Subject: Mini folding camera quadcopter

Hello,

We supply a large toy retailer with own-label flying toys. They now want a palm-sized quadcopter with folding arms and a camera in the nose, for beginners of 14 and up, to fly indoors and outside on calm days. They will take 100,000 a year. Prices are reopened every spring, so this has to be a cheap product, with little handwork and no part that needs an exotic supplier.

Folded, it must go into a jacket pocket: at most 70 mm wide, 150 mm long and 40 mm high. Open, it may measure 160 mm over the turning propellers, either way. Ready to fly, it may weigh 55 g. We promise five minutes of hovering on a charge, at about 11 W. The phone shows a live VGA picture over Wi-Fi, and our existing 2.4 GHz handset steers; both should work at 25 m.

One finger should open or fold an arm, and no arm may fold in flight. Beginners are rough, so an open arm must take 10 N pushed sideways at its tip. If a propeller is caught, the motors must stop. No wires may show.

The kit's USB charging lead is fixed. It takes single-cell 3.7 V lithium packs with a two-pole BT2.0 plug. We sell spare packs, so the user must be able to change one without tools, and must not be able to fit it the wrong way round. The cell needs an IEC 62133 certificate, and the radios must pass EN 300 328.

Your factory will have what this trade usually has: pressing, board assembly, die casting, plastics moulding, wire forming, printing and assembly lines, with catalogue suppliers for electronics, motors and hardware.

Please tell us how you would build it.

Regards

# The design

**Lift, current and five minutes**

I start with the weight, because it sets the motors, the cell and the flight time. The limit is 55 g. I set a budget of 40 g, but when I add up the pieces I reach about 47 g, and 48 g with the leads, so I size the lift for 48 g.

At this price I see two ways to drive the propellers. A geared motor can turn a 65 mm propeller, which is more efficient and still fits the 160 mm limit with rotors 88 mm apart across the craft. But it adds a gear pair, a shaft and bearings at each corner, and leaves 3 mm between the front and rear discs, whose axes are 68 mm apart. Its tips would also reach into the canopy, about 31 mm from each axis. A brushed coreless motor with the propeller straight on its shaft needs none of that. I take the 7 x 20 mm size and a 50 mm propeller, which leaves 18 mm between those discs.

The motor runs free at 48,000 rpm on 3.7 V and stalls at 2.7 A, so its winding has 3.7 / 2.7 = 1.37 ohm. I estimate 20 g of lift per rotor at 23,000 rpm on a full cell, and 17 g at half charge. That is 80 / 48 = 1.67 and 68 / 48 = 1.42 times the weight. The torque flat out is 1.45 A x 0.72 mN m/A = 1.0 mN m, against 1.9 at stall.

Hovering takes about 17,800 rpm and 0.94 A in each winding. That needs 1.37 V of back-voltage plus 1.29 V across the winding, or 72 % of the cell's 3.7 V. The cell therefore gives 4 x 0.94 x 0.72 = 2.7 A to the motors and 0.4 A to the electronics: 3.1 A, or 11.5 W. With 80 % of 325 mAh used, that lasts 0.26 / 3.1 h = 5.0 minutes. A 300 mAh cell would be 0.6 g lighter, but at 3.0 A it would give 0.24 / 3.0 h = 4.8 minutes. The cell must also stand all four motors starting at once, 4 x 2.7 = 10.8 A, so I choose a 40 C type, good for 13 A.

**Four arms on two posts**

A hinge at each corner of the body is the obvious layout. Put one 15 mm out and 28 mm along, and the arm is 30 mm long. Folded along the flanks, the front and rear pods, each over 10 mm thick, would need 70 mm between hinges that stand 56 mm apart. They collide, and an upright motor can't be stacked over another.

So both arms of a side turn on one post, 22 mm from the middle, and fold away from each other until the pods lie ahead of the nose and behind the tail. The front root lies below the seam of the two body halves and the rear root above it. Each beam slopes by 3.75 mm over 27 mm, which brings all four pods to one height. The arm is 40.5 mm long and swings 41°.

The 10 N push gives 10 x 40.5 = 405 N mm at the post. A heel on the root takes it on a low block in the body, at a mean radius of 6.3 mm: 64 N. With the end play used up, the faces share 2.2 x 1.35 mm, which makes 22 MPa, about half the yield of ABS. The block's inner corner is sharp and will see more.

Something must hold the arms open. Clamping the roots for friction is cheapest, but the two are stacked, so moving one arm would drag the other, and the clamp loosens with wear. Instead I leave 0.15 mm of end play and give each arm its own leaf of 0.2 mm stainless spring steel, whose nose bears on a lobe of the root. I estimate 30 N mm to break out, or 30 / 40.5 = 0.74 N at the pod. A motor's reaction is 1.9 N mm at most, so the motors can't fold an arm. The end play has a price: over the 8.6 mm thrust ribs it lets an arm lean by about 1°, or 0.7 mm at the pod.

**Hiding the wires**

Leads in an open groove would be simpler to mould, but they would show. Each arm is therefore two nylon shells. The upper one carries the motor's sleeve, the lower one the foot. The leads leave the motor's base, climb a duct on the inner side of the foot, run through clips in the beam, pass round a closed hub that keeps them off the post, and rise in a slack loop to plugs on the flight board.

Slots in the feet and under the beams, and vents beside the pack, would save about 0.3 g and let air in, but the leads could be glimpsed through them. I keep these walls closed. The open arms leave gaps in the shoulders that folding needs, so the motor leads are black, like the shells. A white dot on the base tells the anticlockwise motors from the clockwise ones. Nothing tells a black plus lead from a black minus lead, and a swapped pair would turn the propeller backward, so I buy the motors with their plugs already fitted.

The can is pressed between four ribs that stand 6.8 mm apart across its 7 mm. The shells close with a lug over a barb at the tip and one screw. Only the root half that carries a heel needs to be handed. So one front top and one rear cover each serve both sides, and six moulds make eight shells.

**The pack and the boards**

A bare pouch on a flying lead is the cheapest battery, but a beginner will dent the pouch and pull on the wires. I put the cell on foam in a hard nylon case that plugs in upward from the belly and latches at both ends. One latch is 8 mm wide and the other 6 mm, so the case fits one way only. The case lies between the shoulders, which keeps its weight near the middle of the rotors. Its floor is 0.5 mm above the ground, which gives the 6.5 mm thick cell room under the video board.

The flight board lies on the deck under the canopy. The video board lies over the pack, with its top at the height of the camera's axis, so the camera's flex is short. A boost converter holds its supply while the cell sags. Each aerial is 31 mm of wire, a quarter wave at 2.4 GHz, rising into the plastic canopy away from the boards' copper.

Motor current goes from the BT2.0 socket straight into the flight board's planes. The 0.5 A slide switch carries only the 0.4 A of the electronics; with it off, pull-downs hold the motor transistors off. A shunt at each transistor lets the controller stop all motors if one draws too much for 0.3 s. A fixed limit of 2 A would miss a propeller caught at hovering's 72 % drive, where a blocked motor draws only 0.72 x 2.7 = 1.9 A. The limit is therefore 2 A times the drive. At hovering that is 1.4 A, between 0.94 A turning and 1.9 A blocked; flat out it is 2 A, between 1.45 A and 2.7 A.

**Moulds and assembly**

At 100,000 a year the plastic parts are injection moulded. The two body halves are ABS, which stays true and holds thread-forming screws. The arms are PA6, which is tough and slides well on the ABS post. The canopy is PP, so that its hooks can flex. Walls are mostly 0.6 to 0.9 mm. The sleeve's windows run out through its top and need no slides; slots in the feet would need two. The leaves are stamped and the foam is die cut. Motors, cell, camera, connectors and screws are bought.

The lower body half takes the video board and camera first, then each finished arm and its leaf. The upper half closes over them with six screws from below. The flight board, plugs, canopy, propellers and pack follow. The user changes packs by pinching the latches. A new motor means taking off the pack, the propeller, the canopy, the plugs and the upper half, which I accept at this price.

**Against the brief**

- Folded width: met, 59.2 mm over the shoulders. Length: met, about 128 mm with the blades turned 20° off lengthwise, to clear the canopy. Height: met, 34.7 mm.
- Open: met, 138 x 118 mm over the discs.
- Mass: about 48 g with the leads against 55 g, and over my own 40 g budget. To be weighed.
- Five minutes and 11 W: 5.0 minutes and 11.5 W by calculation, which is 0.5 W over your figure and leaves nothing to spare on time. To be tested; if it falls short, the cell and its case must grow.
- 10 N on an arm: pushed toward the stop, the stop's face holds, but its sharp corner may reach yield. It must be rounded, and the peak stress there worked out, before release. To be tested. Pushed the other way, the arm simply folds.
- One finger to fold, none folding in flight: 0.74 N estimated. To be tested.
- Picture and control at 25 m, and EN 300 328: to be tested. The camera sends VGA. The receiver must match your handset's protocol, which I need from you.
- Stop on a caught propeller: met by calculation at 3.7 V with a cool winding, as a motor blocked at hovering draws 1.9 A against a limit of 0.72 x 2 = 1.4 A. A low cell and a warm winding cut the blocked current, so the limit has still to be worked out for both. To be tested with the firmware.
- No wires may show: narrowly missed. None runs outside, and the feet, the beams and the belly beside the pack are closed, but the leads still pass the gaps that the open arms leave in the shoulders. Whether black leads go unseen there, and whether the motors, cell and boards stay cool behind closed walls, has to be tested. To meet your wish, the gaps need a shield on the roots or shoulders, which isn't in the model yet.
- Charging lead, and a pack that fits one way only: met, with one 3.7 V cell on a two-pole BT2.0 plug, and an 8 mm latch that can't enter the other's 6.5 mm notch.
- Pack change without tools: to be tested, as fingers get only 1.7 mm of each latch below the belly to pull the plug out with. If the plug's pull proves too much for that grip, the belly needs finger hollows.
- IEC 62133: to be a condition of buying the cell.
- Price: not costed. The separate leaves and the handed shells are the first places to look.
- Little handwork, no exotic supplier: not shown. Eight motor leads are laid by hand and 13 screws driven, so the assembly time has to be counted, and motors with plugs fitted have to be quoted.

design.py (build123d, millimetres) builds the pieces and their assembly, and ends with product, the parts list, where each made piece names the folder of its shop programs. Its other words: bodies: what moves as one, the first standing still; joins: how the copies of a body hold; joints: a tree, each at 0 in the pose drawn; holds_by: the pair that keeps a setting, or hand, or load; flexible: thin and springy; stops: copies that meet at the end of a range; cables: drawn only; order: each copy with the way it comes from, and how far; show: about six seconds of the product at work; bends: pressed aside as the other moves; yearly: how many are made in a year; spec: the ratings, loads, sizes and flows of such a product; drives: what moves each axis; balances: it walks, flies, swims or balances. Part 1 of 2:

FILE: design.py
"""Mini folding camera quadcopter. The nose points to -y; the origin lies on the floor, midway between the rotors."""

from functools import cache
from math import cos, radians, sin, sqrt, tan

from build123d import *


LOW = (Align.CENTER, Align.CENTER, Align.MIN)
HIGH = (Align.CENTER, Align.CENTER, Align.MAX)
UPSIDE_DOWN = Rot(180, 0, 0)
SIDES = (1, -1)
DRAFT = 0.6  # of ribs, bosses and bores
LEAD_IN, INSIDE_R = 0.3, 0.4

# Body
WALL, RIB = 0.9, 1.1
BELLY, SEAM, DECK = 2.1, 11.5, 19.5
FLOOR = BELLY + WALL
NOSE, TAIL, HALF = -30, 31, 15.8
MIDDLE = (NOSE + TAIL) / 2
SIDE_BULGE, END_BULGE, CORNER_R, BELLY_R = 1.9, 1.8, 4.5, 2.5
LOWER_DRAFT, UPPER_DRAFT = 3, 1
BEZEL_D, BEZEL_BORE, BEZEL_PROUD = 11.4, 8.2, 0.6
LAMP_X, LAMP_Z, LAMP_HOLE = 8.6, 13.5, 1.3
STUB_X, STUB_Y, STUB_D, STUB_Z = 7.4, -25, 3.6, 0.4
VENT_L, VENT_W, VENT_Y = 12, 2.4, -20.2  # ahead of the pack; beside it, the leads would show
TAB_YS, TAB_H, TAB_PLAY = (-23, 18), 1.5, 0.15  # tabs inside the lower rim lead the upper frame home

# Shoulders: each row is the half width at the flank, the half width at the tip, and the x of the tip
SHOULDER_BELLY, SHOULDER_SEAM, SHOULDER_EDGE, SHOULDER_CAP = (10, 6.3, 29.4), (10.3, 6.5, 29.6), (8.3, 4.7, 29.3), (7, 3.6, 28)
SHOULDER_EDGE_Z, SHOULDER_TOP, SHOULDER_INNER, SHOULDER_BEVEL = 20.3, 21.6, 15.9, 1.7
RING_D, RING_BORE, RING_H = 8.4, 6.4, 0.6

# Canopy
CANOPY_INSET, CANOPY_DRAFT, CANOPY_EDGE_R = 0.15, 2.5, 0.7
CANOPY_WALL = 0.7
BROW, BROW_ANGLE, CREST, ARCH_R, CROWN_R = 24.5, 28, 34.7, 72, 62
HOOK_X, HOOK_YS, HOOK_W, HOOK_T, HOOK_BARB, HOOK_RAMP = 12.1, (-20, 21), 1.1, 1, 0.55, 1.6
HOOK_PLAY, HOOK_SLOT_L, HOOK_SLOT_W = 0.1, 1.7, 2
HOOK_CATCH = DECK - WALL + HOOK_PLAY / 2
PRY_Y, PRY_L, PRY_H = 17.5, 4, 0.8  # nail notches in the rim, beside the rear hooks
LIP_H, LIP_PLAY = 1.2, 0.2

# Folds
PIVOT_X, ARM_ANGLE = 22, 57
FOLD = 41  # until the arm lies against the flank
POST_D, POST_TOP, THRUST_D, EYE_PLAY, END_PLAY = 5, 16.6, 8.6, 0.2, 0.15  # nothing presses the two roots together
STOP_Y, STOP_R, STOP_L, STOP_H, STOP_LEAD, HEEL_REACH, HEEL_L = 0.6, 5.2, 4.5, 1.5, 0.6, 7.4, 3.7  # the open stop: a heel on the root meets a low block
PAD_THICKER, RING_ROOM, JAMB_RELIEF, NOTCH_Y = 0.75, 4.6, 0.2, 2.3  # floor and roof are thicker round the stop
GUSSET_L, GUSSET_H = 8, 3  # under the deck, across the corner of each rear window
WINDOW_PLAY, SLOPE_PLAY, WINDOW_REACH = 0.25, 0.7, 11.5  # more play on the side toward which the beam slopes

# Detents. Each arm has a steel leaf of its own, whose nose bears on a lobe of the root and presses the arm against its stop, open or folded.
# The leaf presses with 2 N there and 5.6 N on the crest: an arm breaks out at about 30 N mm, and snaps home over its last 8 degrees
CAM_AT, CAM_R, CAM_CREST, CAM_OVER, CAM_LEAD, CAM_LOW = 4.9, 1.3, 5.8, 4, (0.6, 0.8), 2.5  # a second lobe lies so many degrees past the open stop
SPRING_T, SPRING_W, SPRING_END_W, SPRING_HALF, SPRING_WAIST, SPRING_FOOT, SPRING_RELIEF = 0.2, 5.2, 2.4, 9.3, 2.8, 7.8, 0.3
SPRING_R, NOSE_ANGLE, NOSE_FLANK, WING_ANGLE, SPRING_FREE = 1.2, 50, 0.35, 12, 7  # free, the nose is bent 7 degrees further and stands 0.5 prouder
SEAT_Y, SEAT_R, SPRING_PLAY, SEAT_INSET = 8.3, 0.55, 0.2, 1.05  # the leaf bears on two round ribs, between two end stops
NOSE_AT = CAM_AT * cos(radians(FOLD / 2)) + sqrt((CAM_R + SPRING_R + SPRING_T) ** 2 - (CAM_AT * sin(radians(FOLD / 2)) + SPRING_PLAY) ** 2)

# Arms, along x from the post. The front roots lie under the seam of the frames, the rear roots above it
ARM_L, ARM_W, ARM_H = 40.5, 8, 7.5
TOP_WALL, COVER_WALL = 0.7, 0.6
TOP_BEVEL, COVER_BEVEL = (1.6, 1.8), (0.7, 0.7)
KNEE, WRIST = 8, 35
FRONT, REAR = -1, 1
ROOT_STEP = ARM_H / 2
ROOT_R, ROOT_PLATE, ROOT_OPEN = 4.9, 0.9, -0.4
EYE_HUB_R, LANE_W, LANE_MOUTH, CHANNEL_START = 3.25, 1, 2.4, 2.4  # a closed hub keeps the motor leads off the post
CLIP_XS, CLIP_L, CLIP_T, CLIP_GAP = (11, 24.5), 1.5, 0.7, 1.2  # ribs that hold the pair of leads against the wall
ARM_SCREW_X, ARM_SEAT, ARM_COLUMN_D, ARM_SPIGOT, BOSS_RIB_H = 29, 2.5, 4.4, 1.1, 1.6  # a rib ties the boss to both walls
ROTOR_X, ROTOR_Y = PIVOT_X + ARM_L * cos(radians(ARM_ANGLE)), ARM_L * sin(radians(ARM_ANGLE))

# Pods
SLEEVE_R, SLEEVE_TOP_R, POD_TOP, CAP_T, CAP_HOLE = 5.2, 4.55, 24.3, 1.2, 3
SLEEVE_BORE, GRIP_FOOT, GRIP_D, GRIP_W = 7.8, 15.8, 6.8, 0.6  # the can is pressed between four ribs
POD_WINDOW_W, POD_WINDOW_Z, POD_WINDOW_AT = 3, 16, 3
FOOT_R, FOOT_KNEE_R, FOOT_KNEE_Z, FOOT_TAPER, FOOT_KNEE_ROUND, FOOT_SOLE_BLEND = 5.3, 5.2, 3.8, 22, 4, 0.9
FOOT_SEAT_R, FOOT_RIB_ANGLES, FOOT_PLAY = 2.8, (0, 125, -125), 0.2
DUCT_W, DUCT_ROOT, DUCT_REACH, DUCT_Z, DUCT_SLOPE, DUCT_ROUND = 5.6, 2, 7.8, 0.2, 18, 1.5  # its underside rises from the sole
LUG_W, LUG_REACH, LUG_BOTTOM, LUG_TOP, LUG_EYE_W = 5.8, 6.6, 10.4, 15, 3.1
CHEEK_R, CHEEK_W, BLEND_TOP, BLEND_TOE = 6, 9.2, 16.8, 6.8
BARB_W, BARB_R, BARB_TOP, CATCH_PLAY = 2.6, 5.65, 12.3, 0.15
TONGUE_SLIT, TONGUE_TOP = 1, 14.9  # behind the lug, the barb stands on a tongue that gives inward

# Propellers: each blade row is the radius, the leading and the trailing edge in plan, the pitch angle, the height and the thickness
HUB_D, HUB_Z, HUB_TOP, HUB_ROUND = 4.8, 24.8, 30.5, 1.8
HUB_BORE, HUB_GRIP = 1.3, 0.95  # the shaft is pressed 0.05 tight between three narrow flats, with about 35 N
BLADE = [(1.5, 1.6, 1.7, 33, 26.9, 1.1), (4, 1.9, 2.7, 31, 27.2, 0.9), (7, 2.6, 3.8, 26, 27.4, 0.75), (10, 3.2, 4.6, 22, 27.6, 0.7),
         (13, 3.6, 5, 19, 27.7, 0.7), (16, 3.7, 5.1, 16, 27.8, 0.65), (19, 3.5, 4.8, 14, 27.9, 0.65), (21.5, 3, 4.2, 13, 28, 0.65),
         (23.3, 2.3, 3.4, 12, 28, 0.65), (24.4, 1.6, 2.6, 12, 28, 0.65), (25, 0.8, 1.8, 12, 28, 0.65)]
BLADE_EDGE, EDGE_ROUND = 0.55, 0.2  # the blade keeps nylon's least wall out to its tip, and its edges are rounded instead of thinned
CAMBER_R, AEROFOIL = 30, (0, 0.6, 1.9, 0)  # the section swells from the trailing edge, and is thickest in its front half
CLOCKWISE, ANTICLOCKWISE = -1, 1

# Screws for plastics, 1.4 mm, and their bosses
SCREW_D, SHORT_SCREW, LONG_SCREW, HEAD_D, HEAD_H = 1.4, 5, 6, 2.7, 1.16
PILOT_D, CLEAR_D, WELL_D, BOSS_D, COLUMN_D, SPIGOT, SPIGOT_PLAY, TIP_ROOM = 1.1, 1.6, 3, 3.1, 4.7, 0.9, 0.2, 0.55
FRONT_SCREW, REAR_SCREW = (9.8, -18), (8.3, 27.4)

# Motors: coreless 7 x 20
MOTOR_D, MOTOR_L, SHAFT_D, SHAFT_OUT, MOTOR_NOSE_D, MOTOR_RECESS = 7, 20, 1, 5, 2.5, 0.4
MOTOR_TOP = POD_TOP - CAP_T
MOTOR_BASE = MOTOR_TOP - MOTOR_L

# Flight pack: a 652035 cell, 37 long with its protection board, in a hard case that plugs in from below and latches at both ends
CELL_T, CELL_W, CELL_L, GUARD_L, GUARD_T, CELL_PLAY = 6.5, 20, 32.5, 4.5, 3.6, 0.5
PACK_Z, PACK_FRONT, PACK_WALL, PACK_R, PACK_PLAY, PACK_LIP, PACK_LIP_L, COLLAR_H, GUARD_RIB_X = 0.5, -14.8, 0.6, 1.4, 0.25, 0.6, 4, 2, 6
WELD_SHEAR = 0.2  # as moulded, the lid's lips stand so far into the tray's walls: the shear joint of the ultrasonic weld
PAD_L, PAD_W, PAD_R, PAD_T, PAD_FITTED = 16, 6, 1, 0.7, 0.5  # foam under and over both ends of the pouch; its middle is free to swell
LATCH_WS, LATCH_GAP, LATCH_T, LATCH_SPLAY, LATCH_BARB, LATCH_RAMP, LATCH_PLAY, LATCH_TIP = {FRONT: 8, REAR: 6}, 1.1, 0.6, 0.25, 0.5, 1.8, 0.1, 0.4
LID_VENTS, LID_VENT_L, LID_VENT_W, LID_VENT_PITCH = 5, 15, 1.8, 3.4  # between the pads; fitted, they face the inside of the craft
TIE_W = 1.5  # two ties cross the bay: they stop the pack, carry the video board and brace the detents' seats
PACK_W, PACK_L = (size + 2 * (CELL_PLAY + PACK_WALL) for size in (CELL_W, CELL_L + GUARD_L))
PACK_Y, CELL_FRONT, CELL_Z = PACK_FRONT + PACK_L / 2, PACK_FRONT + PACK_WALL + CELL_PLAY, PACK_Z + PACK_WALL + PAD_FITTED
PACK_RIM, GUARD_Y, GUARD_Z = CELL_Z + CELL_T + PAD_FITTED, CELL_FRONT + CELL_L + GUARD_L / 2, CELL_Z + (CELL_T - GUARD_T) / 2
BAY_TOP, LATCH_CATCH, LATCH_FACE = PACK_RIM + PACK_WALL + LATCH_PLAY, FLOOR + LATCH_PLAY, LATCH_GAP + LATCH_T + LATCH_SPLAY
TIE_Y = SPRING_HALF + SPRING_PLAY

# Camera: behind the barrel, an 8 mm square head. Its 24-way flex of 0.5 mm pitch leaves by the lower edge, in the sensor's plane, and is folded back
BARREL_D, BARREL_L, GLASS_D, GLASS_WELL, CAMERA_FRONT = 6.6, 2.6, 3, 4, -30
HEAD_W, HEAD_L, CAMERA_PLAY, CRADLE_X, CRADLE_LEAD = 8, 3.2, 0.2, 2.4, 0.4
CUSHION_L, CUSHION_W, CUSHION_R, CUSHION_T, CUSHION_FITTED = 7, 3, 0.5, 1, 0.7  # foam that holds the head down in its cradle
HEAD_FRONT = CAMERA_FRONT + BARREL_L
HEAD_BACK = HEAD_FRONT + HEAD_L
FLEX_NECK, FLEX_W, FLEX_T, FLEX_Z, FLEX_IN, FLEX_R, FLEX_DROP, FLEX_ROOM = 6, 12.5, 0.3, 0.7, 3, 1, 1.5, 0.4

# Boards. Places are those of the middle of each part's row of pins
BOARD_T = 0.8
VIDEO_EDGE = [(4.8, -17), (5.8, -18), (5.8, -23.1), (11, -23.1), (11.8, -22.3), (11.8, -12), (11.1, -11.3), (11.1, -7), (9.6, -5.5), (9.6, 8.2), (8.6, 9.2)]  # its right half
VIDEO_Z = SEAM - BOARD_T
VIDEO_PEGS = [(-7.5, -TIE_Y), (7.5, -TIE_Y)]
LAMP_Y, LAMP_PITCH, LAMP_DRILL = -21.6, 2.54, 0.9
FLEX_SOCKET_Y, FLEX_SOCKET_MOUTH = -12, 4.4
LINK_PADS, LINK_DRILL = [(-8.2 + 1.8 * k, 6.4) for k in range(4)], 0.6
FLIGHT_HALF, FLIGHT_FRONT, FLIGHT_SHOULDER, FLIGHT_BACK, FLIGHT_CORNER, TONGUE_HALF, TONGUE_BACK = 11, -9.9, -6.6, 23.2, 2.5, 4.6, 28.2  # a tongue at the back carries the switch
FLIGHT_TOP = DECK + BOARD_T
PLUG_SCREW, PLUG_RIB_H = (6.3, 20.8), 3  # a screw on each side of the pack's socket takes the push of its plug
BOARD_SCREWS, BOARD_PEGS, PEG_D, BOARD_BOSS_H = [(0, -7.7), PLUG_SCREW, (-PLUG_SCREW[0], PLUG_SCREW[1])], [(3.2, -7.7), (-9, 19.6)], 1.4, 5.5
SOCKET_X, SOCKET_Y, MOTOR_PITCH, MOTOR_SOCKET_W, MOTOR_SOCKET_H, MOTOR_MOUTH, MOTOR_BACK = 8, 2.8, 1.2, 4.2, 1.55, -2, 2.5  # 1.2 mm Pico-EZmate, 3 A
LINK_SOCKET, SOCKET_PITCH, SOCKET_DRILL, SOCKET_H, PLUG_TOP, PLUG_GRIP = (-8.6, 14.3), 1.25, 0.5, 4.2, 5.4, 0.03  # 1.25 mm PicoBlade
CELL_PITCH, CELL_PIN, CELL_DRILL, CELL_PLUG_W, CELL_PLUG_T, CELL_SOCKET_H, CELL_PLUG_IN = 2, 1, 1.3, 5.8, 3.4, 6.2, 3.9  # BT2.0
SWITCH_AT, SWITCH_PITCH, SWITCH_DRILL, SWITCH_TRAVEL, SWITCH_AXIS, LEVER_W, LEVER_H = (0, 26.6), 2.5, 0.9, 2, 1.85, 2, 1.5
DECK_WINDOWS = [(7, -22.5, -13), (13, -15.6, -9.6), (11.4, -5.8, 18.6), (4, 16, 26), (5.6, 23.2, 29.2)]  # half width, from y, to y
DECK_POCKETS = [((8.4, -23.5), 5, 5.4)]  # lighten the deck: middle, width, length
RISER_X, COMB_W, COMB_MOUTH = 12.7, 1.1, 1  # leads climb beside the boards, held in keyhole notches of the deck
COMBS = [(side, end * SOCKET_Y, 2.2) for side in SIDES for end in (FRONT, REAR)] + [(-1, LINK_SOCKET[1], 3)]  # side, y, length

# Aerials, a quarter wave each. They rise into the canopy and run away from the boards and from each other: foot, rise, and tip as seen from the foot
AERIAL_D, AERIAL_DRILL, AERIAL_R = 0.5, 0.6, 1.5
VIDEO_AERIAL, VIDEO_RISE, VIDEO_TIP = (10.2, -13.4), 19, (-11, -3.5, 19)
FLIGHT_AERIAL, FLIGHT_RISE, FLIGHT_TIP = (9.4, 18), 9.8, (-19, 7, 7.3)


def lean(height, angle=DRAFT):
    return height * tan(radians(angle))


def both(x, y):
    return [(side * x, y) for side in SIDES]


def pins(count, pitch):
    return [(k - (count - 1) / 2) * pitch for k in range(count)]


# ---------------------------------------------------------------- Body forms


def body_plan(z, inset=0, ends=0):
    """The outline of frames and canopy: four arcs with round corners."""
    half, front, back = HALF - inset, NOSE + inset + ends, TAIL - inset - ends
    x, fore, aft = half - SIDE_BULGE, front + END_BULGE, back - END_BULGE
    with BuildSketch(Plane.XY.offset(z)) as plan:
        with BuildLine():
            ThreePointArc((-x, fore), (0, front), (x, fore))
            ThreePointArc((x, fore), (half, MIDDLE), (x, aft))
            ThreePointArc((x, aft), (0, back), (-x, aft))
            ThreePointArc((-x, aft), (-half, MIDDLE), (-x, fore))
        make_face()
        fillet(plan.vertices(), CORNER_R - inset)
    return plan.sketch


def shoulder_plan(z, row, inset):
    flank, tip, reach = row
    root, end = HALF - 6, reach - inset
    root_half, end_half = (flank + (tip - flank) * (x - HALF) / (reach - HALF) - inset for x in (root, end))
    with BuildSketch(Plane.XY.offset(z)) as plan:
        Polygon((root, -root_half), (end, -end_half), (end, end_half), (root, root_half), align=None)
        fillet(plan.vertices().group_by(Axis.X)[-1], tip - 0.5 - inset)
    return plan.sketch


@cache
def lower_form(inset=0):
    """The lower frame as a solid; with an inset, the room inside it."""
    with BuildPart() as form:
        extrude(body_plan(SEAM, inset), amount=BELLY + inset - SEAM, taper=LOWER_DRAFT)
        fillet(form.edges().group_by(Axis.Z)[0], BELLY_R - inset)
        shoulder = loft([shoulder_plan(BELLY + inset, SHOULDER_BELLY, inset), shoulder_plan(SEAM, SHOULDER_SEAM, inset)], ruled=True, mode=Mode.PRIVATE)
        with PolarLocations(0, 2):
            add(shoulder)
    return form.part


@cache
def upper_form(inset=0):
    """The upper frame as a solid; with an inset, the room inside it."""
    mitre, flank = 0.55 * inset, 1.1 * inset
    rows = [(SEAM, SHOULDER_SEAM, flank), (SHOULDER_EDGE_Z - mitre, SHOULDER_EDGE, flank), (SHOULDER_TOP - inset, SHOULDER_CAP, mitre)]
    inner, rise = SHOULDER_INNER + inset, 2 * (SHOULDER_TOP - SHOULDER_EDGE_Z)
    with BuildPart() as form:
        extrude(body_plan(SEAM, inset), amount=DECK - inset - SEAM, taper=UPPER_DRAFT)
        shoulder = loft([shoulder_plan(*row) for row in rows], ruled=True, mode=Mode.PRIVATE)
        with PolarLocations(0, 2):
            add(shoulder)
        with BuildSketch(Plane.XZ):  # the canopy's bed between the shoulders
            bed = [(inner, DECK - inset), (inner, SHOULDER_EDGE_Z - mitre), (inner + 2 * SHOULDER_BEVEL, SHOULDER_EDGE_Z - mitre + rise)]
            Polygon(*bed, *[(-x, z) for x, z in reversed(bed)], align=None)
        extrude(amount=TAIL + 1, both=True, mode=Mode.SUBTRACT)
    return form.part


def arm_place(side, end, fold=0):
    """Where an arm stands on its post; side 1 is +x."""
    angle = end * (ARM_ANGLE + fold)
    return Location((side * PIVOT_X, 0, 0), angle if side > 0 else 180 - angle)


def arm_windows(end, sill, jamb):
    """What the two arms of one end sweep between their stops, from a sill to the seam."""
    gap = ARM_W / 2 - lean(ARM_H / 2)
    folded = [(arm_place(1, end, FOLD) * Pos(x, end * gap)).position for x in (WINDOW_REACH, 0)]
    with BuildPart() as windows:
        with BuildSketch(Plane.XY.offset(sill)):
            with BuildLine():
                Polyline((PIVOT_X, end * jamb), (PIVOT_X + WINDOW_REACH, end * jamb), (PIVOT_X + WINDOW_REACH, end * WINDOW_REACH), *folded, close=True)
            make_face()
        towards = 1 if sill < SEAM else -1
        extrude(amount=abs(SEAM - sill), dir=(0, 0, towards), taper=-DRAFT)
        mirror(about=Plane.YZ)
    return windows.part


def lower_windows():
    return [arm_windows(FRONT, SEAM - ARM_H - WINDOW_PLAY, STOP_Y - JAMB_RELIEF), arm_windows(REAR, SEAM - SLOPE_PLAY, NOTCH_Y)]


def upper_windows():
    return [arm_windows(REAR, SEAM + ARM_H + WINDOW_PLAY, STOP_Y - JAMB_RELIEF), arm_windows(FRONT, SEAM + SLOPE_PLAY, NOTCH_Y)]


def nose_round(diameter, depth):
    """A cylinder about the camera's axis, from ahead of the nose to a depth behind it."""
    with BuildPart() as round_:
        with BuildSketch(Plane.XZ.offset(-NOSE - depth)):
            with Locations((0, SEAM)):
                Circle(diameter / 2)
        extrude(amount=depth + 2)
    return round_.part


def bezel_half(height, draft):
    with BuildPart() as bezel:
        loft([body_plan(SEAM, -BEZEL_PROUD), body_plan(SEAM + height, lean(abs(height), draft) - BEZEL_PROUD)], ruled=True)
        add(nose_round(BEZEL_D, 2), mode=Mode.INTERSECT)
    return bezel.part


def spring_corners():
    """Half of a detent leaf's middle line, from the nose to the tip, before it is rounded. The origin is the centre of the nose."""
    radius, flank, wing = SPRING_R + SPRING_T / 2, radians(NOSE_ANGLE), radians(WING_ANGLE)
    peak, side = radius / cos(flank), radius * (tan(flank) + tan((flank - wing) / 2)) + NOSE_FLANK
    x, z = side * cos(flank), peak - side * sin(flank)
    return [(0, peak), (x, z), (SPRING_HALF, z - (SPRING_HALF - x) * tan(wing))]


def spring_seats():
    """At each end of the detent leaves: a wall that stops them, a round rib that they bear on, and a ledge for the lower one."""
    tip_z, top, spread = spring_corners()[-1][1], SEAM + SPRING_END_W, lean(SEAM - FLOOR + 0.3)
    bearing = PIVOT_X - NOSE_AT + tip_z + lean(SPRING_HALF - SEAT_Y, WING_ANGLE) - (SPRING_T / 2 + SEAT_R) / cos(radians(WING_ANGLE))
    with BuildPart() as seats:
        with BuildSketch(Plane.XY.offset(FLOOR - 0.3)):
            with Locations((PACK_W / 2 + PACK_PLAY + WALL / 2 - spread, TIE_Y - spread)):
                Rectangle(HALF - PACK_W / 2 + 2 * spread, WALL + 2 * spread, align=(Align.MIN, Align.MIN))
        extrude(amount=top - FLOOR + 0.3, taper=DRAFT)
        with BuildSketch(Plane.XY.offset(FLOOR - 0.3)):
            with Locations((bearing, SEAT_Y)):
                SlotCenterPoint((-0.2, 0.7), (0, 0), 2 * (SEAT_R + spread))
        extrude(amount=top - FLOOR + 0.3, taper=DRAFT)
        with BuildSketch(Plane.XY.offset(SEAM - SPRING_END_W)):
            with Locations((bearing, SEAT_Y)):
                Rectangle(2 * SEAT_R + SPRING_T, TIE_Y + WALL / 2 - SEAT_Y, align=(Align.MIN, Align.MIN))
        extrude(amount=FLOOR - 0.3 - SEAM + SPRING_END_W, taper=-DRAFT)
        with BuildSketch(Plane.YZ.offset(bearing + SEAT_R / 2)):  # lead-in for the leaves
            Polygon((TIE_Y - 0.1, top - 0.9), (TIE_Y + LEAD_IN, top), (TIE_Y - 0.1, top), align=None)
        extrude(amount=3, mode=Mode.SUBTRACT)
        mirror(about=Plane.XZ)
        mirror(about=Plane.YZ)
    return seats.part


def rim_room(height):
    """What may stand above the seam, inside the upper frame's wall, with a lead-in."""
    with BuildPart() as room:
        loft([body_plan(SEAM, SEAT_INSET), body_plan(SEAM + height / 2, SEAT_INSET + 0.03), body_plan(SEAM + height, SEAT_INSET + TAB_PLAY)], ruled=True)
    return room.part


def bay_form():
    """The pack's bay, open to the belly."""
    with BuildPart() as bay:
        with BuildSketch(Plane.XY.offset(BAY_TOP)):
            with Locations((0, PACK_Y)):
                RectangleRounded(PACK_W + 2 * PACK_PLAY, PACK_L + 2 * PACK_PLAY, PACK_R + PACK_PLAY)
        extrude(amount=-BAY_TOP, taper=-DRAFT)
    return bay.part


def stop_blocks(end, wall, form):
    """The open stops of one end, on the floor or under the roof of the shoulders, whose inner face is at the height wall."""
    face, tip, crown = STOP_Y + lean(ARM_H / 2 - STOP_H), SHOULDER_SEAM[2], SEAM + end * (ARM_H - STOP_H)
    with BuildPart() as blocks:
        with BuildSketch(Plane.XY.offset(wall + end * WALL / 2)):
            with Locations(((PIVOT_X + tip) / 2, end * (face - STOP_L / 2))):
                Rectangle(tip - PIVOT_X, STOP_L)
            with Locations((PIVOT_X, 0)):
                Circle(STOP_R, mode=Mode.SUBTRACT)
        extrude(amount=crown - wall - end * WALL / 2)
        if end == REAR:  # the lead-in that turns the heel home as the frames close
            with BuildSketch(Plane.YZ.offset(PIVOT_X + STOP_R)):
                Polygon((face, crown), (face - 2 * STOP_LEAD - WALL, crown), (face - STOP_LEAD - WALL, crown - STOP_LEAD), (face - STOP_LEAD, crown - STOP_LEAD), align=None)
            extrude(amount=tip - PIVOT_X - STOP_R)
        with BuildSketch(Plane.XY.offset(wall + end * WALL / 2)):
            with Locations(((PIVOT_X + tip) / 2, 0)):
                Rectangle(tip - PIVOT_X, 2 * SHOULDER_SEAM[0])
            if end == FRONT:
                with Locations((PIVOT_X, 0)):
                    Circle(RING_ROOM, mode=Mode.SUBTRACT)
        extrude(amount=-end * (WALL / 2 + PAD_THICKER))
        mirror(about=Plane.YZ)
        add(form, mode=Mode.INTERSECT)
    return blocks.part


def camera_cradle(root, way):
    """Two ribs behind the nose, notched for the camera's head. The lower pair ends ahead of the flex, and two cheeks hold the head's sides and back."""
    back, middle, rim = HEAD_BACK + CAMERA_PLAY / 2 + RIB, (HEAD_FRONT + HEAD_BACK) / 2, SEAM - way * (BARREL_D / 2 - 0.6)
    end, pocket = HEAD_BACK - FLEX_T - FLEX_ROOM if way > 0 else back, (HEAD_W + CAMERA_PLAY, HEAD_L + CAMERA_PLAY)
    with BuildPart() as cradle:
        with BuildSketch(Plane.XY.offset(root)):
            with Locations(*both(CRADLE_X, (NOSE + end) / 2)):
                Rectangle(RIB, end - NOSE)
            if way > 0:
                with Locations(*both((pocket[0] + WALL) / 2, (NOSE + back) / 2)):
                    Rectangle(RIB, back - NOSE)
        extrude(amount=rim - root, taper=DRAFT)
        if way > 0:
            with BuildSketch(Plane.XY.offset(root)):
                with Locations(*both(FLEX_NECK / 2 + FLEX_ROOM + RIB / 2, back - RIB / 2)):
                    Rectangle(RIB, RIB)
            extrude(amount=rim - root, taper=DRAFT)
        with Locations((0, middle, SEAM - HEAD_W / 2)):
            Box(*pocket, HEAD_W + CUSHION_FITTED, align=LOW, mode=Mode.SUBTRACT)
        with BuildSketch(Plane.XY.offset(rim - way * CRADLE_LEAD)):
            with Locations((0, middle)):
                Rectangle(*pocket)
        extrude(amount=way * CRADLE_LEAD, taper=-35, mode=Mode.SUBTRACT)
    return cradle.part


def peg():
    """It locates a board, and leads it on."""
    with BuildPart() as pin:
        Cylinder(PEG_D / 2, BOARD_T + 0.4, align=LOW)
        chamfer(pin.edges().sort_by(Axis.Z)[-1], LEAD_IN)
    return pin.part


def pilot(depth):
    """The cored hole in which a screw cuts its thread, with a lead-in."""
    with BuildPart() as hole:
        Cone(PILOT_D / 2 + lean(depth / 2), PILOT_D / 2 - lean(depth / 2), depth, align=LOW)
        Cone(PILOT_D / 2 + 0.2, PILOT_D / 2 - 0.1, LEAD_IN, align=LOW)
    return hole.part


def screw_seats():
    """Each screw of the frames: its place, the height of the face that the upper frame's boss is drawn against, and its length."""
    pairs = [(FRONT_SCREW, VIDEO_Z, LONG_SCREW), (REAR_SCREW, SEAM - SPIGOT, SHORT_SCREW), ((PIVOT_X, 0), POST_TOP - SPIGOT, SHORT_SCREW)]
    return [(at, face, length) for place, face, length in pairs for at in both(*place)]


def screw_wells():
    """Through the lower frame: a well for each screw's head, and a socket with a lead-in for the upper frame's boss."""
    socket = (BOSS_D + SPIGOT_PLAY) / 2
    with BuildPart() as wells:
        for at, face, _ in screw_seats():
            with Locations((*at, face)):
                Cylinder(CLEAR_D / 2, WALL, align=HIGH)
                if at not in both(*FRONT_SCREW):  # there the video board lies between
                    Cylinder(socket, SPIGOT, align=LOW)
                    with Locations((0, 0, SPIGOT)):
                        Cone(socket, socket + LEAD_IN / 2, LEAD_IN, align=HIGH)
            with Locations((*at, face - WALL)):
                Cone(WELL_D / 2 + lean(face - WALL), WELL_D / 2, face - WALL, align=HIGH)
    return wells.part


def tail_notch():
    """The opening for the switch lever."""
    with BuildPart() as notch:
        with Locations((SWITCH_AT[0], TAIL - 0.5, DECK)):
            Box(LEVER_W + SWITCH_TRAVEL + 1, 4, SWITCH_AXIS + LEVER_H / 2 + 0.3, align=HIGH)
    return notch.part


def lamp_holes():
    with BuildPart() as holes:
        with Locations(*[(side * LAMP_X, NOSE, LAMP_Z) for side in SIDES]):
            Box(LAMP_HOLE, 4.4, LAMP_HOLE)
    return holes.part


# ---------------------------------------------------------------- Frames and canopy


def make_lower_frame():
    with BuildPart() as tabs:
        with BuildSketch(Plane.XY.offset(FLOOR - 0.3)):
            for y in TAB_YS:
                with Locations(*both(HALF, y)):
                    Rectangle(2 * (SIDE_BULGE * (2 * (y - MIDDLE) / (TAIL - NOSE - 2 * END_BULGE)) ** 2 + SEAT_INSET + RIB), RIB)
        extrude(amount=SEAM + TAB_H - FLOOR + 0.3, taper=DRAFT)
    with BuildPart() as room:
        add(lower_form(WALL / 2))
        add(rim_room(SPRING_END_W + 0.1))
    with BuildPart() as ribs:
        add(camera_cradle(FLOOR - 0.3, 1))
        add(spring_seats())
        add(tabs.part)
        for size in ((THRUST_D + 1, WALL), (WALL, THRUST_D + 1)):  # thrust ribs under the front roots
            with BuildSketch(Plane.XY.offset(SEAM - ARM_H)):
                with Locations(*both(PIVOT_X, 0)):
                    Rectangle(*size)
            extrude(amount=FLOOR - 0.3 - SEAM + ARM_H, taper=-2)
        for (x, y), top in ((FRONT_SCREW, VIDEO_Z), (REAR_SCREW, SEAM)):  # screw columns
            with Locations(*[(*at, FLOOR - 0.3) for at in both(x, y)]):
                Cone(COLUMN_D / 2 + lean(top - FLOOR), COLUMN_D / 2, top - FLOOR + 0.3, align=LOW)
        add(room.part, mode=Mode.INTERSECT)
    with BuildPart() as frame:
        add(lower_form())
        add(bezel_half(-BEZEL_D / 2 - 0.5, LOWER_DRAFT))
        with BuildSketch(Plane.XY.offset(BELLY + 1.2)):  # stubs
            with Locations(*both(STUB_X, STUB_Y)):
                Circle(STUB_D / 2)
        extrude(amount=STUB_Z - BELLY - 1.2, taper=2)
        chamfer(frame.edges().group_by(Axis.Z)[0], LEAD_IN)
        add(lower_form(WALL), mode=Mode.SUBTRACT)
        add(nose_round(BEZEL_BORE, 2), mode=Mode.SUBTRACT)
        for window in lower_windows():
            add(window, mode=Mode.SUBTRACT)
        add(stop_blocks(FRONT, FLOOR, lower_form()))
        add(ribs.part)
        with BuildSketch(Plane.XY.offset(VIDEO_Z)):  # ties
            with GridLocations(0, 2 * TIE_Y, 1, 2):
                Rectangle(PACK_W + 2 * (PACK_PLAY + WALL), TIE_W)
        extrude(amount=FLOOR - 0.3 - VIDEO_Z, taper=-DRAFT)
        with Locations(*[(*at, VIDEO_Z) for at in VIDEO_PEGS]):
            add(peg())
        add(bay_form(), mode=Mode.SUBTRACT)
        with BuildSketch(Plane.XY.offset(BELLY)):
            with Locations((0, VENT_Y)):
                SlotOverall(VENT_L, VENT_W)
            for end, width in LATCH_WS.items():  # notches for the pack's latches; they differ, so that it goes in one way only
                with Locations((0, PACK_Y + end * PACK_L / 2)):
                    RectangleRounded(width + 2 * PACK_PLAY, 2 * (LATCH_FACE + LATCH_PLAY), 0.2)
        extrude(amount=WALL, mode=Mode.SUBTRACT)
        with Locations(*[(*at, FLOOR) for at in both(PIVOT_X, 0)]):  # posts
            Cone(POST_D / 2 + 0.2, POST_D / 2 - 0.1, 0.3, align=LOW)
            Cone(POST_D / 2, POST_D / 2 - lean(POST_TOP - FLOOR), POST_TOP - FLOOR, align=LOW)
        chamfer(frame.edges().group_by(Axis.Z)[-1], LEAD_IN)
        add(screw_wells(), mode=Mode.SUBTRACT)
    return frame.part


def make_upper_frame():
    thrust = SEAM + ARM_H + END_PLAY
    ceiling = DECK - WALL
    with BuildPart() as ribs:
        add(camera_cradle(ceiling + 0.3, -1))
        with BuildSketch(Plane.XY.offset(SEAM + SPRING_END_W + SPRING_PLAY)):  # ribs that keep the detent leaves down
            with Locations(*[at for end in (FRONT, REAR) for at in both(HALF - SEAT_INSET, end * (TIE_Y - WALL / 2))]):
                Rectangle(2 * SEAT_INSET, WALL)
        extrude(amount=DECK - SEAM - SPRING_END_W, taper=-DRAFT)
        with BuildSketch(Plane.YZ.offset(HALF - 2 * SEAT_INSET + 0.1)):  # gussets
            heel, toe = TIE_Y - WALL / 2, TIE_Y - GUSSET_L
            Polygon((heel, ceiling - GUSSET_H), (heel, ceiling + 0.3), (toe, ceiling + 0.3), (toe, ceiling), align=None)
        mirror(extrude(amount=RIB), about=Plane.YZ)
        with BuildSketch(Plane.XY.offset(SEAM + SPRING_PLAY)):  # webs from the rear bosses to the tail
            with Locations(*both(REAR_SCREW[0], REAR_SCREW[1] + BOSS_D / 2 + 0.6)):
                Rectangle(BOSS_D - 0.6, BOSS_D - 0.4)
        extrude(amount=DECK - SEAM, taper=-DRAFT)
        with BuildSketch(Plane.XY.offset(ceiling - PLUG_RIB_H)):  # and on to the bosses beside the pack's socket
            with BuildLine():
                Line(PLUG_SCREW, REAR_SCREW)
            trace(line_width=WALL)
            mirror(about=Plane.YZ)
        extrude(amount=PLUG_RIB_H + WALL, dir=(0, 0, 1), taper=-DRAFT)
        for size in ((THRUST_D, WALL), (WALL, THRUST_D)):  # thrust ribs over the rear roots
            with BuildSketch(Plane.XY.offset(thrust)):
                with Locations(*both(PIVOT_X, 0)):
                    Rectangle(*size)
            extrude(amount=SHOULDER_TOP - thrust, taper=-2)
        with BuildSketch(Plane.XY.offset(SEAM + ARM_H + 2 * END_PLAY)):  # ribs from the posts' heads to the stops
            with Locations(*both(PIVOT_X + THRUST_D / 2, 0)):
                Rectangle(THRUST_D, POST_D / 2)
        extrude(amount=SHOULDER_TOP - thrust)
        add(upper_form(WALL / 2), mode=Mode.INTERSECT)
    with BuildPart() as lip:  # locates the canopy at the nose and at the rear corners
        with BuildSketch(Plane.XY.offset(DECK)):
            add(body_plan(0, CANOPY_INSET + CANOPY_WALL + LIP_PLAY))
            add(body_plan(0, CANOPY_INSET + CANOPY_WALL + LIP_PLAY + WALL), mode=Mode.SUBTRACT)
            with Locations((0, MIDDLE)):
                Rectangle(3 * HALF, HOOK_YS[1] - HOOK_YS[0] + 2 * HOOK_SLOT_W, mode=Mode.SUBTRACT)
            with Locations((0, TAIL)):
                Rectangle(3 * HALF, 9, mode=Mode.SUBTRACT)
        extrude(amount=LIP_H)
    feet = [(at, SEAM if at in both(*FRONT_SCREW) else face, face - WALL + length + TIP_ROOM) for at, face, length in screw_seats()]
    board_bosses = [Pos(*at, DECK) * UPSIDE_DOWN for at in BOARD_SCREWS]
    with BuildPart() as bosses:
        with Locations(*[(*at, POST_TOP) for at in both(PIVOT_X, 0)]):  # heads of the posts, on which the rear roots turn
            height = SHOULDER_TOP - WALL - POST_TOP
            Cone(post_d(POST_TOP) / 2 - lean(height / 2), post_d(POST_TOP) / 2 + lean(height / 2), height, align=LOW)
        for at, foot, _ in feet:
            with Locations((*at, foot)):
                Cone(BOSS_D / 2 - LEAD_IN, BOSS_D / 2, LEAD_IN, align=LOW)
            with Locations((*at, foot + LEAD_IN)):
                Cone(BOSS_D / 2, BOSS_D / 2 + lean(ceiling - foot), ceiling - foot - LEAD_IN, align=LOW)
        with Locations(*board_bosses):
            Cone(BOSS_D / 2, BOSS_D / 2 - lean(BOARD_BOSS_H), BOARD_BOSS_H, align=LOW)
    with BuildPart() as pilots:
        for at, foot, floor in feet:
            with Locations((*at, foot)):
                add(pilot(floor - foot))
        with Locations(*board_bosses):
            add(pilot(BOARD_BOSS_H - WALL))
    with BuildPart() as frame:
        add(upper_form())
        add(bezel_half(BEZEL_D / 2 + 0.5, UPPER_DRAFT))
        add(upper_form(WALL), mode=Mode.SUBTRACT)
        add(nose_round(BEZEL_BORE, 2), mode=Mode.SUBTRACT)
        add(lamp_holes(), mode=Mode.SUBTRACT)
        for window in upper_windows():
            add(window, mode=Mode.SUBTRACT)
        with BuildSketch(Plane.XY.offset(ceiling)):
            for half, front, back in DECK_WINDOWS:
                with Locations((0, (front + back) / 2)):
                    RectangleRounded(2 * half, back - front, 0.8)
            for (x, y), width, length in DECK_POCKETS:
                with Locations(*both(x, y)):
                    RectangleRounded(width, length, 0.8)
            with Locations(*[at for y in HOOK_YS for at in both(HOOK_X - HOOK_PLAY + HOOK_SLOT_L / 2, y)]):  # slots of the canopy's hooks
                Rectangle(HOOK_SLOT_L, HOOK_SLOT_W)
            for side, y, length in COMBS:
                with Locations((side * RISER_X, y)):
                    SlotOverall(length, COMB_W, rotation=90)
                with Locations((side * (RISER_X - 1), y)):
                    Rectangle(2, COMB_MOUTH)
        extrude(amount=WALL, mode=Mode.SUBTRACT)
        add(tail_notch(), mode=Mode.SUBTRACT)
        add(stop_blocks(REAR, SHOULDER_TOP - WALL, upper_form()))
        add(ribs.part)
        add(lip.part)
        with Locations(*[(*at, SHOULDER_TOP) for at in both(PIVOT_X, 0)]):  # rings
            Cone(RING_D / 2 + 0.1, RING_D / 2 - 0.1, RING_H, align=LOW)
            Cone(RING_BORE / 2 - 0.1, RING_BORE / 2 + 0.1, RING_H, align=LOW, mode=Mode.SUBTRACT)
        add(bosses.part)
        add(pilots.part, mode=Mode.SUBTRACT)
        with Locations(*[(*at, DECK) for at in BOARD_PEGS]):
            add(peg())
    return frame.part


def post_d(z):
    return POST_D - 2 * lean(z - FLOOR)


@cache
def canopy_form(inset=0):
    """The canopy as a solid: upright to the brow, bevelled at both ends, under a roof that is arched both ways."""
    brow, top, crest = BROW - lean(inset, BROW_ANGLE / 2), CREST + 1, CREST - inset
    tiers = [(DECK, 0), (brow, 0.3), (top, 0.3 + lean(top - brow, BROW_ANGLE))]
    span = HALF + 2
    eaves = crest - CROWN_R + sqrt(CROWN_R**2 - span**2)
    arch = Axis((0, MIDDLE, CREST - ARCH_R), (1, 0, 0))
    with BuildSketch(Plane.XZ.offset(-MIDDLE)) as sky:
        with BuildLine():
            ThreePointArc((-span, eaves), (0, crest), (span, eaves))
            Polyline((span, eaves), (span, top + 15), (-span, top + 15), (-span, eaves))
        make_face()
    with BuildPart() as form:
        loft([body_plan(z, CANOPY_INSET + inset + lean(z - DECK, CANOPY_DRAFT), ends) for z, ends in tiers], ruled=True)
        revolve(sky.sketch.rotate(arch, -40), arch, 80, mode=Mode.SUBTRACT)
        fillet(form.faces().sort_by(Axis.Z)[-1].edges(), max(CANOPY_EDGE_R - inset, INSIDE_R))
    return form.part


def pry_notches():
    with BuildPart() as notches:
        with Locations(*[(*at, DECK) for at in both(HALF - 1, PRY_Y)]):
            Box(2.4, PRY_L, PRY_H, align=LOW)
    return notches.part


def make_canopy():
    """The barbs face inward, so that a grip on the flanks only seats them deeper. Their catches slope at 45 degrees: a nail in a notch lifts each out with about 6 N."""
    barb, back, crest = HOOK_X - HOOK_BARB, HOOK_X + HOOK_T, HOOK_CATCH - HOOK_BARB
    tip = crest - HOOK_RAMP
    with BuildPart() as ribs:
        with BuildSketch(Plane.XY.offset(DECK)):
            with Locations(*[at for y in HOOK_YS for at in both((barb + HALF) / 2, y)]):
                Rectangle(HALF - barb, HOOK_W)
        extrude(amount=CREST - DECK, taper=-DRAFT)
        add(canopy_form(CANOPY_WALL / 2), mode=Mode.INTERSECT)
    with BuildPart() as hooks:
        for y in HOOK_YS:
            with BuildSketch(Plane.XZ.offset(-y)):
                Polygon((HOOK_X + 0.2, tip), (back, tip), (back, DECK), (HOOK_X, DECK), (HOOK_X, HOOK_CATCH), (barb, crest), (barb, crest - 0.3), align=None)
            extrude(amount=HOOK_W / 2, both=True)
        mirror(about=Plane.YZ)
    with BuildPart() as canopy:
        add(canopy_form())
        add(canopy_form(CANOPY_WALL), mode=Mode.SUBTRACT)
        add(ribs.part)
        add(hooks.part)
        add(pry_notches(), mode=Mode.SUBTRACT)
    return canopy.part


def spring_outline():
    """A detent leaf in plan, from the nose to the tip and back. It is widest where it bends most, and only its feet touch the other leaf."""
    return [(SPRING_FOOT - 2 * SPRING_RELIEF, SPRING_RELIEF), (SPRING_FOOT, 0), (SPRING_HALF, 0), (SPRING_HALF, SPRING_END_W), (SPRING_FOOT, SPRING_END_W), (SPRING_WAIST, SPRING_W)]


def make_detent_spring():
    """As fitted. The nose points to +z."""
    corners, outline = spring_corners(), spring_outline()
    with BuildPart() as spring:
        with BuildSketch(Plane.XZ):
            with BuildLine():
                FilletPolyline(*[(-x, z) for x, z in reversed(corners[1:])], *corners, radius=SPRING_R + SPRING_T / 2)
            trace(line_width=SPRING_T)
        extrude(amount=-SPRING_W)
        with BuildSketch():
            Polygon(*outline, *[(-x, y) for x, y in reversed(outline)], align=None)
        extrude(amount=SPRING_W, both=True, mode=Mode.INTERSECT)
    return spring.part


def spring_place(side, end):
    """The lobe of an open arm pushes its leaf against one end stop."""
    return Location(Plane((side * (PIVOT_X - NOSE_AT), -end * SPRING_PLAY, SEAM), x_dir=(0, side * end, 0), z_dir=(side, 0, 0)))


# ---------------------------------------------------------------- Flight pack


def pack_plan(z, inset=0):
    with BuildSketch(Plane.XY.offset(z)) as plan:
        with Locations((0, PACK_Y)):
            RectangleRounded(PACK_W - 2 * inset, PACK_L - 2 * inset, PACK_R - inset)
    return plan.sketch


def tray_form(inset=0):
    """The tray as a solid; with an inset, the room inside it."""
    with BuildPart() as form:
        extrude(pack_plan(PACK_RIM, inset), amount=PACK_Z + inset - PACK_RIM, taper=DRAFT)
        fillet(form.edges().group_by(Axis.Z)[0], PACK_R - 0.3 - inset)
    return form.part


def latch_form(end, profile):
    """A profile, measured outward from one end of the tray, across the width of that end's latch."""
    with BuildPart() as form:
        with BuildSketch(Plane.YZ):
            Polygon(*[(PACK_Y + end * (PACK_L / 2 + out), z) for out, z in profile[::end]], align=None)
        extrude(amount=PACK_W, both=True)
        with BuildSketch(Plane.XY.offset(PACK_RIM)):
            Rectangle(LATCH_WS[end], 3 * PACK_L)
        extrude(amount=-PACK_RIM, taper=DRAFT, mode=Mode.INTERSECT)
    return form.part


def guard_ribs(root, tip):
    """Tray and lid hold the protection board between them, and with it the plug. Nothing hard presses on the pouch."""
    with BuildPart() as ribs:
        with BuildSketch(Plane.XY.offset(tip)):
            with Locations(*both(GUARD_RIB_X, GUARD_Y)):
                Rectangle(PACK_WALL, GUARD_L - 2 * CELL_PLAY)
        extrude(amount=root - tip, taper=-DRAFT)
    return ribs.part


def make_pack_tray():
    """Each latch hangs from the rim and catches on the frame's floor. Finger and thumb pinch the two tips together, with about 2 N, and draw the pack out."""
    barb, under = LATCH_FACE + LATCH_PLAY + LATCH_BARB, PACK_RIM - LATCH_T
    profile = [(-PACK_WALL / 2, under), (LATCH_GAP, under), (LATCH_FACE - PACK_WALL, LATCH_TIP), (LATCH_FACE, LATCH_TIP), (LATCH_FACE, LATCH_CATCH), (barb, LATCH_CATCH),
               (barb, LATCH_CATCH + 0.3), (LATCH_FACE - LATCH_PLAY, LATCH_CATCH + LATCH_RAMP), (LATCH_GAP + LATCH_T, PACK_RIM - LEAD_IN), (LATCH_GAP + LATCH_T - LEAD_IN, PACK_RIM), (-PACK_WALL / 2, PACK_RIM)]
    with BuildPart() as tray:
        add(tray_form())
        add(tray_form(PACK_WALL), mode=Mode.SUBTRACT)
        add(guard_ribs(PACK_Z + PACK_WALL / 2, GUARD_Z))
        for end in (FRONT, REAR):
            add(latch_form(end, profile))
    return tray.part


def lip_places():
    return [at for end in (FRONT, REAR) for at in both((PACK_W - 3 * PACK_WALL) / 2, PACK_Y + end * (PACK_L - 2 * PACK_R - PACK_LIP_L) / 2)]


def weld_beads():
    """Moulded on the lid's lips, with a lead-in. They melt into the tray's walls until the lid seats on the rim."""
    with BuildPart() as beads:
        with BuildSketch(Plane.XY.offset(PACK_RIM)):
            with Locations(*[(x + side * (PACK_WALL / 4 + WELD_SHEAR / 2), y) for side, (x, y) in zip(2 * SIDES, lip_places())]):
                Rectangle(PACK_WALL / 2 + WELD_SHEAR, PACK_LIP_L)
        extrude(amount=-PACK_LIP)
        lower = beads.edges().group_by(Axis.Z)[0].group_by(Axis.X)
        chamfer(lower[0] + lower[-1], WELD_SHEAR)
    return beads.part


def make_pack_lid():
    """As welded. Its lips sit inside the tray's long walls. A collar steadies the plug, and vents let the cell's warmth out."""
    with BuildPart() as lid:
        extrude(pack_plan(PACK_RIM), amount=PACK_WALL)
        chamfer(lid.edges().group_by(Axis.Z)[-1], LEAD_IN)
        with BuildSketch(Plane.XY.offset(PACK_RIM)):
            with Locations(*lip_places()):
                Rectangle(PACK_WALL, PACK_LIP_L)
        extrude(amount=-PACK_LIP, taper=2)
        with BuildSketch(Plane.XY.offset(PACK_RIM)):
            with Locations((0, CELL_FRONT + CELL_L / 2)):
                with GridLocations(0, LID_VENT_PITCH, 1, LID_VENTS):
                    SlotOverall(LID_VENT_L, LID_VENT_W)
        extrude(amount=PACK_WALL, mode=Mode.SUBTRACT)
        add(guard_ribs(PACK_RIM + PACK_WALL / 2, GUARD_Z + GUARD_T))
        extrude(keyed_face(PACK_RIM + PACK_WALL / 2, -PACK_WALL - LATCH_PLAY, GUARD_Y), amount=COLLAR_H + PACK_WALL / 2)
        extrude(keyed_face(PACK_RIM, -LATCH_PLAY, GUARD_Y), amount=COLLAR_H + PACK_WALL, mode=Mode.SUBTRACT)
    return lid.part


# ---------------------------------------------------------------- Arms


def arm_seam(end, x):
    """Height of the seam between an arm's top and its cover."""
    return SEAM + end * ROOT_STEP * min(max((WRIST - x) / (WRIST - KNEE), 0), 1)

def beam_form(end, up, inset=0, start=0):
    """The upper (up = 1) or lower half of the beam; with an inset, the channel inside it."""
    half, high = ARM_W / 2 - inset, ARM_H / 2 - inset
    across, down = (size - 0.6 * inset for size in (TOP_BEVEL if up > 0 else COVER_BEVEL))
    right = [(half, 0), (half - lean(high - down, 1), high - down), (half - across, high)]
    sections = []
    for x in (start, KNEE, WRIST, ARM_L):
        with BuildSketch(Plane.YZ.offset(x)) as section:
            with BuildLine():
                Polyline(*[(y, arm_seam(end, x) + up * z) for y, z in right + [(-y, z) for y, z in reversed(right)]], close=True)
            make_face()
        sections.append(section.sketch)
    with BuildPart() as beam:
        loft(sections, ruled=True)
    return beam.part


def drum(radius, seam, up, height):
    """A round of one half of a root. In the upper half it has a lead-in for the detent leaf, which is pushed down past it."""
    (across, down), rim = CAM_LEAD, radius - lean(height)
    edge = [(rim, height - down), (rim - across, height)] if up > 0 else [(rim, height)]
    with BuildPart() as round_:
        with BuildSketch(Plane.XZ):
            Polygon(*[(r, seam + up * z) for r, z in [(0, 0), (radius, 0), *edge, (0, height)]], align=None)
        revolve(axis=Axis.Z)
    return round_.part


def root_form(end, up):
    """Half of the drum at the root of a right arm. The half that lies at the frames' seam has lobes on both sides, and so serves both hands;
    the other carries the heel, and only the working lobe, which leaves the leads room to wind on."""
    seam, lobe, height = arm_seam(end, 0), 180 - ARM_ANGLE - FOLD / 2, ARM_H / 2 if up != end else CAM_LOW
    with BuildPart() as root:
        for angle in ([hand * (lobe + past) for hand in SIDES for past in (0, FOLD + 2 * CAM_OVER)] if up != end else [end * lobe]):
            with PolarLocations(CAM_AT, 1, angle):
                add(drum(CAM_R, seam, up, height))
        add(drum(CAM_CREST, seam, up, height), mode=Mode.INTERSECT)
        add(drum(ROOT_R, seam, up, ARM_H / 2))
        if up == end:
            heel = [(ROOT_R - 1.4, STOP_Y), (HEEL_REACH, STOP_Y), (HEEL_REACH - 0.2, STOP_Y + HEEL_L), (HEEL_REACH - 1.7, STOP_Y + HEEL_L + 0.8)]
            with BuildSketch(Plane.XY.offset(seam)):
                Polygon(*[(x, end * y) for x, y in heel[::end]], align=None, rotation=-end * ARM_ANGLE)
            extrude(amount=up * ARM_H / 2, taper=DRAFT)
    return root.part


def arm_room(end, up):
    """The channel of the beam, the lane in which the motor leads pass round the hub and out at the back, and the eye."""
    seam, free, stand = arm_seam(end, 0), ARM_H / 2 - ROOT_PLATE, LOW if up > 0 else HIGH
    eye = round(post_d(seam + (up - 1) * ARM_H / 4) + EYE_PLAY, 1) / 2
    with BuildPart() as room:
        add(beam_form(end, up, TOP_WALL if up > 0 else COVER_WALL, CHANNEL_START))
        with Locations((0, 0, seam)):
            Cylinder(EYE_HUB_R + LANE_W, free, align=stand)
            with Locations((-ROOT_R, 0)):
                Box(ROOT_R, LANE_MOUTH, free, align=stand)
            if up == end:
                with Locations((ROOT_OPEN - ROOT_R, -end * ROOT_R)):
                    Box(2 * ROOT_R, 2 * ROOT_R, free, align=stand)
            Cylinder(EYE_HUB_R, ARM_H / 2, align=stand, mode=Mode.SUBTRACT)
            Cylinder(eye, ARM_H / 2, align=stand)
        with BuildSketch(Plane.XY.offset(seam + up * ARM_H / 2)):
            Circle(eye + LEAD_IN)
        extrude(amount=-up * LEAD_IN, taper=45)
    return room.part


def pod_revolve(points):
    with BuildPart() as pod:
        with BuildSketch(Plane.XZ):
            with BuildLine():
                Polyline(*[(ARM_L + r, z) for r, z in points], close=True)
            make_face()
        revolve(axis=Axis((ARM_L, 0, 0), (0, 0, 1)))
    return pod.part


def sleeve_room():
    wide = SLEEVE_R - TOP_WALL
    return pod_revolve([(0, SEAM), (wide, SEAM), (SLEEVE_BORE / 2, MOTOR_TOP), (CAP_HOLE / 2, MOTOR_TOP), (CAP_HOLE / 2, POD_TOP), (0, POD_TOP)])


def grip_ribs():
    """A rib inside each of the sleeve's four pillars, with a lead-in for the can."""
    back = SLEEVE_BORE / 2 + TOP_WALL / 2
    with BuildPart() as rib:
        with BuildSketch(Plane.XZ):
            Polygon((back + lean(MOTOR_TOP - GRIP_FOOT, 3), GRIP_FOOT - 1), (back, MOTOR_TOP), (GRIP_D / 2, MOTOR_TOP), (GRIP_D / 2, GRIP_FOOT + 1.2), align=None)
        extrude(amount=GRIP_W / 2, both=True)
    with BuildPart() as ribs:
        with Locations((ARM_L, 0)):
            with PolarLocations(0, 4):
                add(rib.part)
    return ribs.part


def foot_form(inset=0):
    """The foot as a solid: upright to the knee, and tapering to a round-edged sole; with an inset, the room inside it."""
    at_sole, at_knee = lean(inset, (90 - FOOT_TAPER) / 2), lean(inset, FOOT_TAPER / 2)
    sole = Vector(ARM_L + FOOT_KNEE_R - lean(FOOT_KNEE_Z, FOOT_TAPER) - at_sole, inset)
    knee, blend = Vector(ARM_L + FOOT_KNEE_R - inset, FOOT_KNEE_Z + at_knee), FOOT_SOLE_BLEND - at_sole
    with BuildPart() as foot:
        with BuildSketch(Plane.XZ) as half:
            with BuildLine():
                toe = Bezier(sole - Vector(blend, 0), sole, sole + (knee - sole).normalized() * blend)
                Polyline(toe @ 1, knee, (ARM_L + FOOT_R - inset, SEAM), (ARM_L, SEAM), (ARM_L, inset), toe @ 0)
            make_face()
            fillet(half.vertices().sort_by_distance(knee)[0], FOOT_KNEE_ROUND - inset)
        revolve(axis=Axis((ARM_L, 0, 0), (0, 0, 1)))
    return foot.part


def foot_ribs():
    """Three stepped ribs steady the motor's base and back it up. The leads pass between two of them."""
    seat, top, back = MOTOR_BASE - FOOT_PLAY, SEAM - ARM_H / 2, FOOT_R - COVER_WALL
    with BuildPart() as rib:
        with BuildSketch(Plane.XZ):
            Polygon((FOOT_SEAT_R - lean(seat), 0), (FOOT_R, 0), (FOOT_R, top + 1), (back - COVER_WALL, top + 1), (MOTOR_D / 2 + lean(top - seat), top), (MOTOR_D / 2, seat), (FOOT_SEAT_R, seat), align=None)
        extrude(amount=COVER_WALL / 2, both=True)
    with BuildPart() as ribs:
        with Locations(*[Location((ARM_L, 0), angle) for angle in FOOT_RIB_ANGLES]):
            add(rib.part)
        add(foot_form(COVER_WALL / 2), mode=Mode.INTERSECT)
    return ribs.part


def duct_form(inset=0):
    """The half-round bulge on the inner side of the foot, in which the leads climb to the beam; with an inset, the room inside it."""
    root, centre, half, top = ARM_L - DUCT_ROOT, ARM_L - DUCT_REACH + DUCT_W / 2, DUCT_W / 2 - inset, SEAM - ARM_H / 2 + 2
    underside = Plane((root, 0, DUCT_Z), z_dir=(lean(1, DUCT_SLOPE), 0, 1)).offset(inset)
    with BuildPart() as duct:
        with BuildSketch(Plane.XY.offset(top)):
            with BuildLine():
                Polyline((centre, -half), (root, -half), (root, half), (centre, half))
                ThreePointArc((centre, half), (centre - half, 0), (centre, -half))
            make_face()
        extrude(amount=-top, taper=DRAFT)
        split(bisect_by=underside)
        fillet(duct.faces().sort_by(Axis.Z)[0].edges().sort_by(Axis.X)[:-1], DUCT_ROUND - inset)
    return duct.part


def lug_eye():
    with BuildPart() as eye:
        with Locations((ARM_L + LUG_REACH - 3, 0, LUG_BOTTOM)):
            Box(4, LUG_EYE_W, BARB_TOP + CATCH_PLAY - LUG_BOTTOM, align=(Align.MIN, Align.CENTER, Align.MIN))
    return eye.part


def tongue_slits():
    with BuildPart() as slits:
        with BuildSketch(Plane.XY.offset(SEAM)):
            with Locations(*[(ARM_L + SLEEVE_R - 0.9, side * (BARB_W + TONGUE_SLIT + 0.1) / 2) for side in SIDES]):
                Rectangle(3, TONGUE_SLIT + 0.1)
        extrude(amount=TONGUE_TOP - SEAM, taper=DRAFT)
    return slits.part


def pod_blend():
    """The round in which the beam's back runs up into the sleeve."""
    back, half = SEAM + ARM_H / 2, ARM_W / 2 - TOP_BEVEL[0] - 0.1
    with BuildPart() as blend:
        with BuildSketch(Plane.XZ):
            with BuildLine():
                Polyline((ARM_L - BLEND_TOE, back - 0.3), (ARM_L - BLEND_TOE, back - 0.6), (ARM_L - SLEEVE_TOP_R, back - 0.6), (ARM_L - SLEEVE_TOP_R, BLEND_TOP), (ARM_L - SLEEVE_TOP_R - 0.3, BLEND_TOP))
                RadiusArc((ARM_L - SLEEVE_TOP_R - 0.3, BLEND_TOP), (ARM_L - BLEND_TOE, back - 0.3), 2.5)
            make_face()
        revolve(axis=Axis((ARM_L, 0, 0), (0, 0, 1)))
        with BuildSketch(Plane.YZ.offset(ARM_L)):
            with Locations((0, back - 0.7)):
                Trapezoid(2 * (half + 0.5), BLEND_TOP - back + 0.8, 55, align=(Align.CENTER, Align.MIN))
        extrude(amount=-2 * BLEND_TOE, mode=Mode.INTERSECT)
    return blend.part
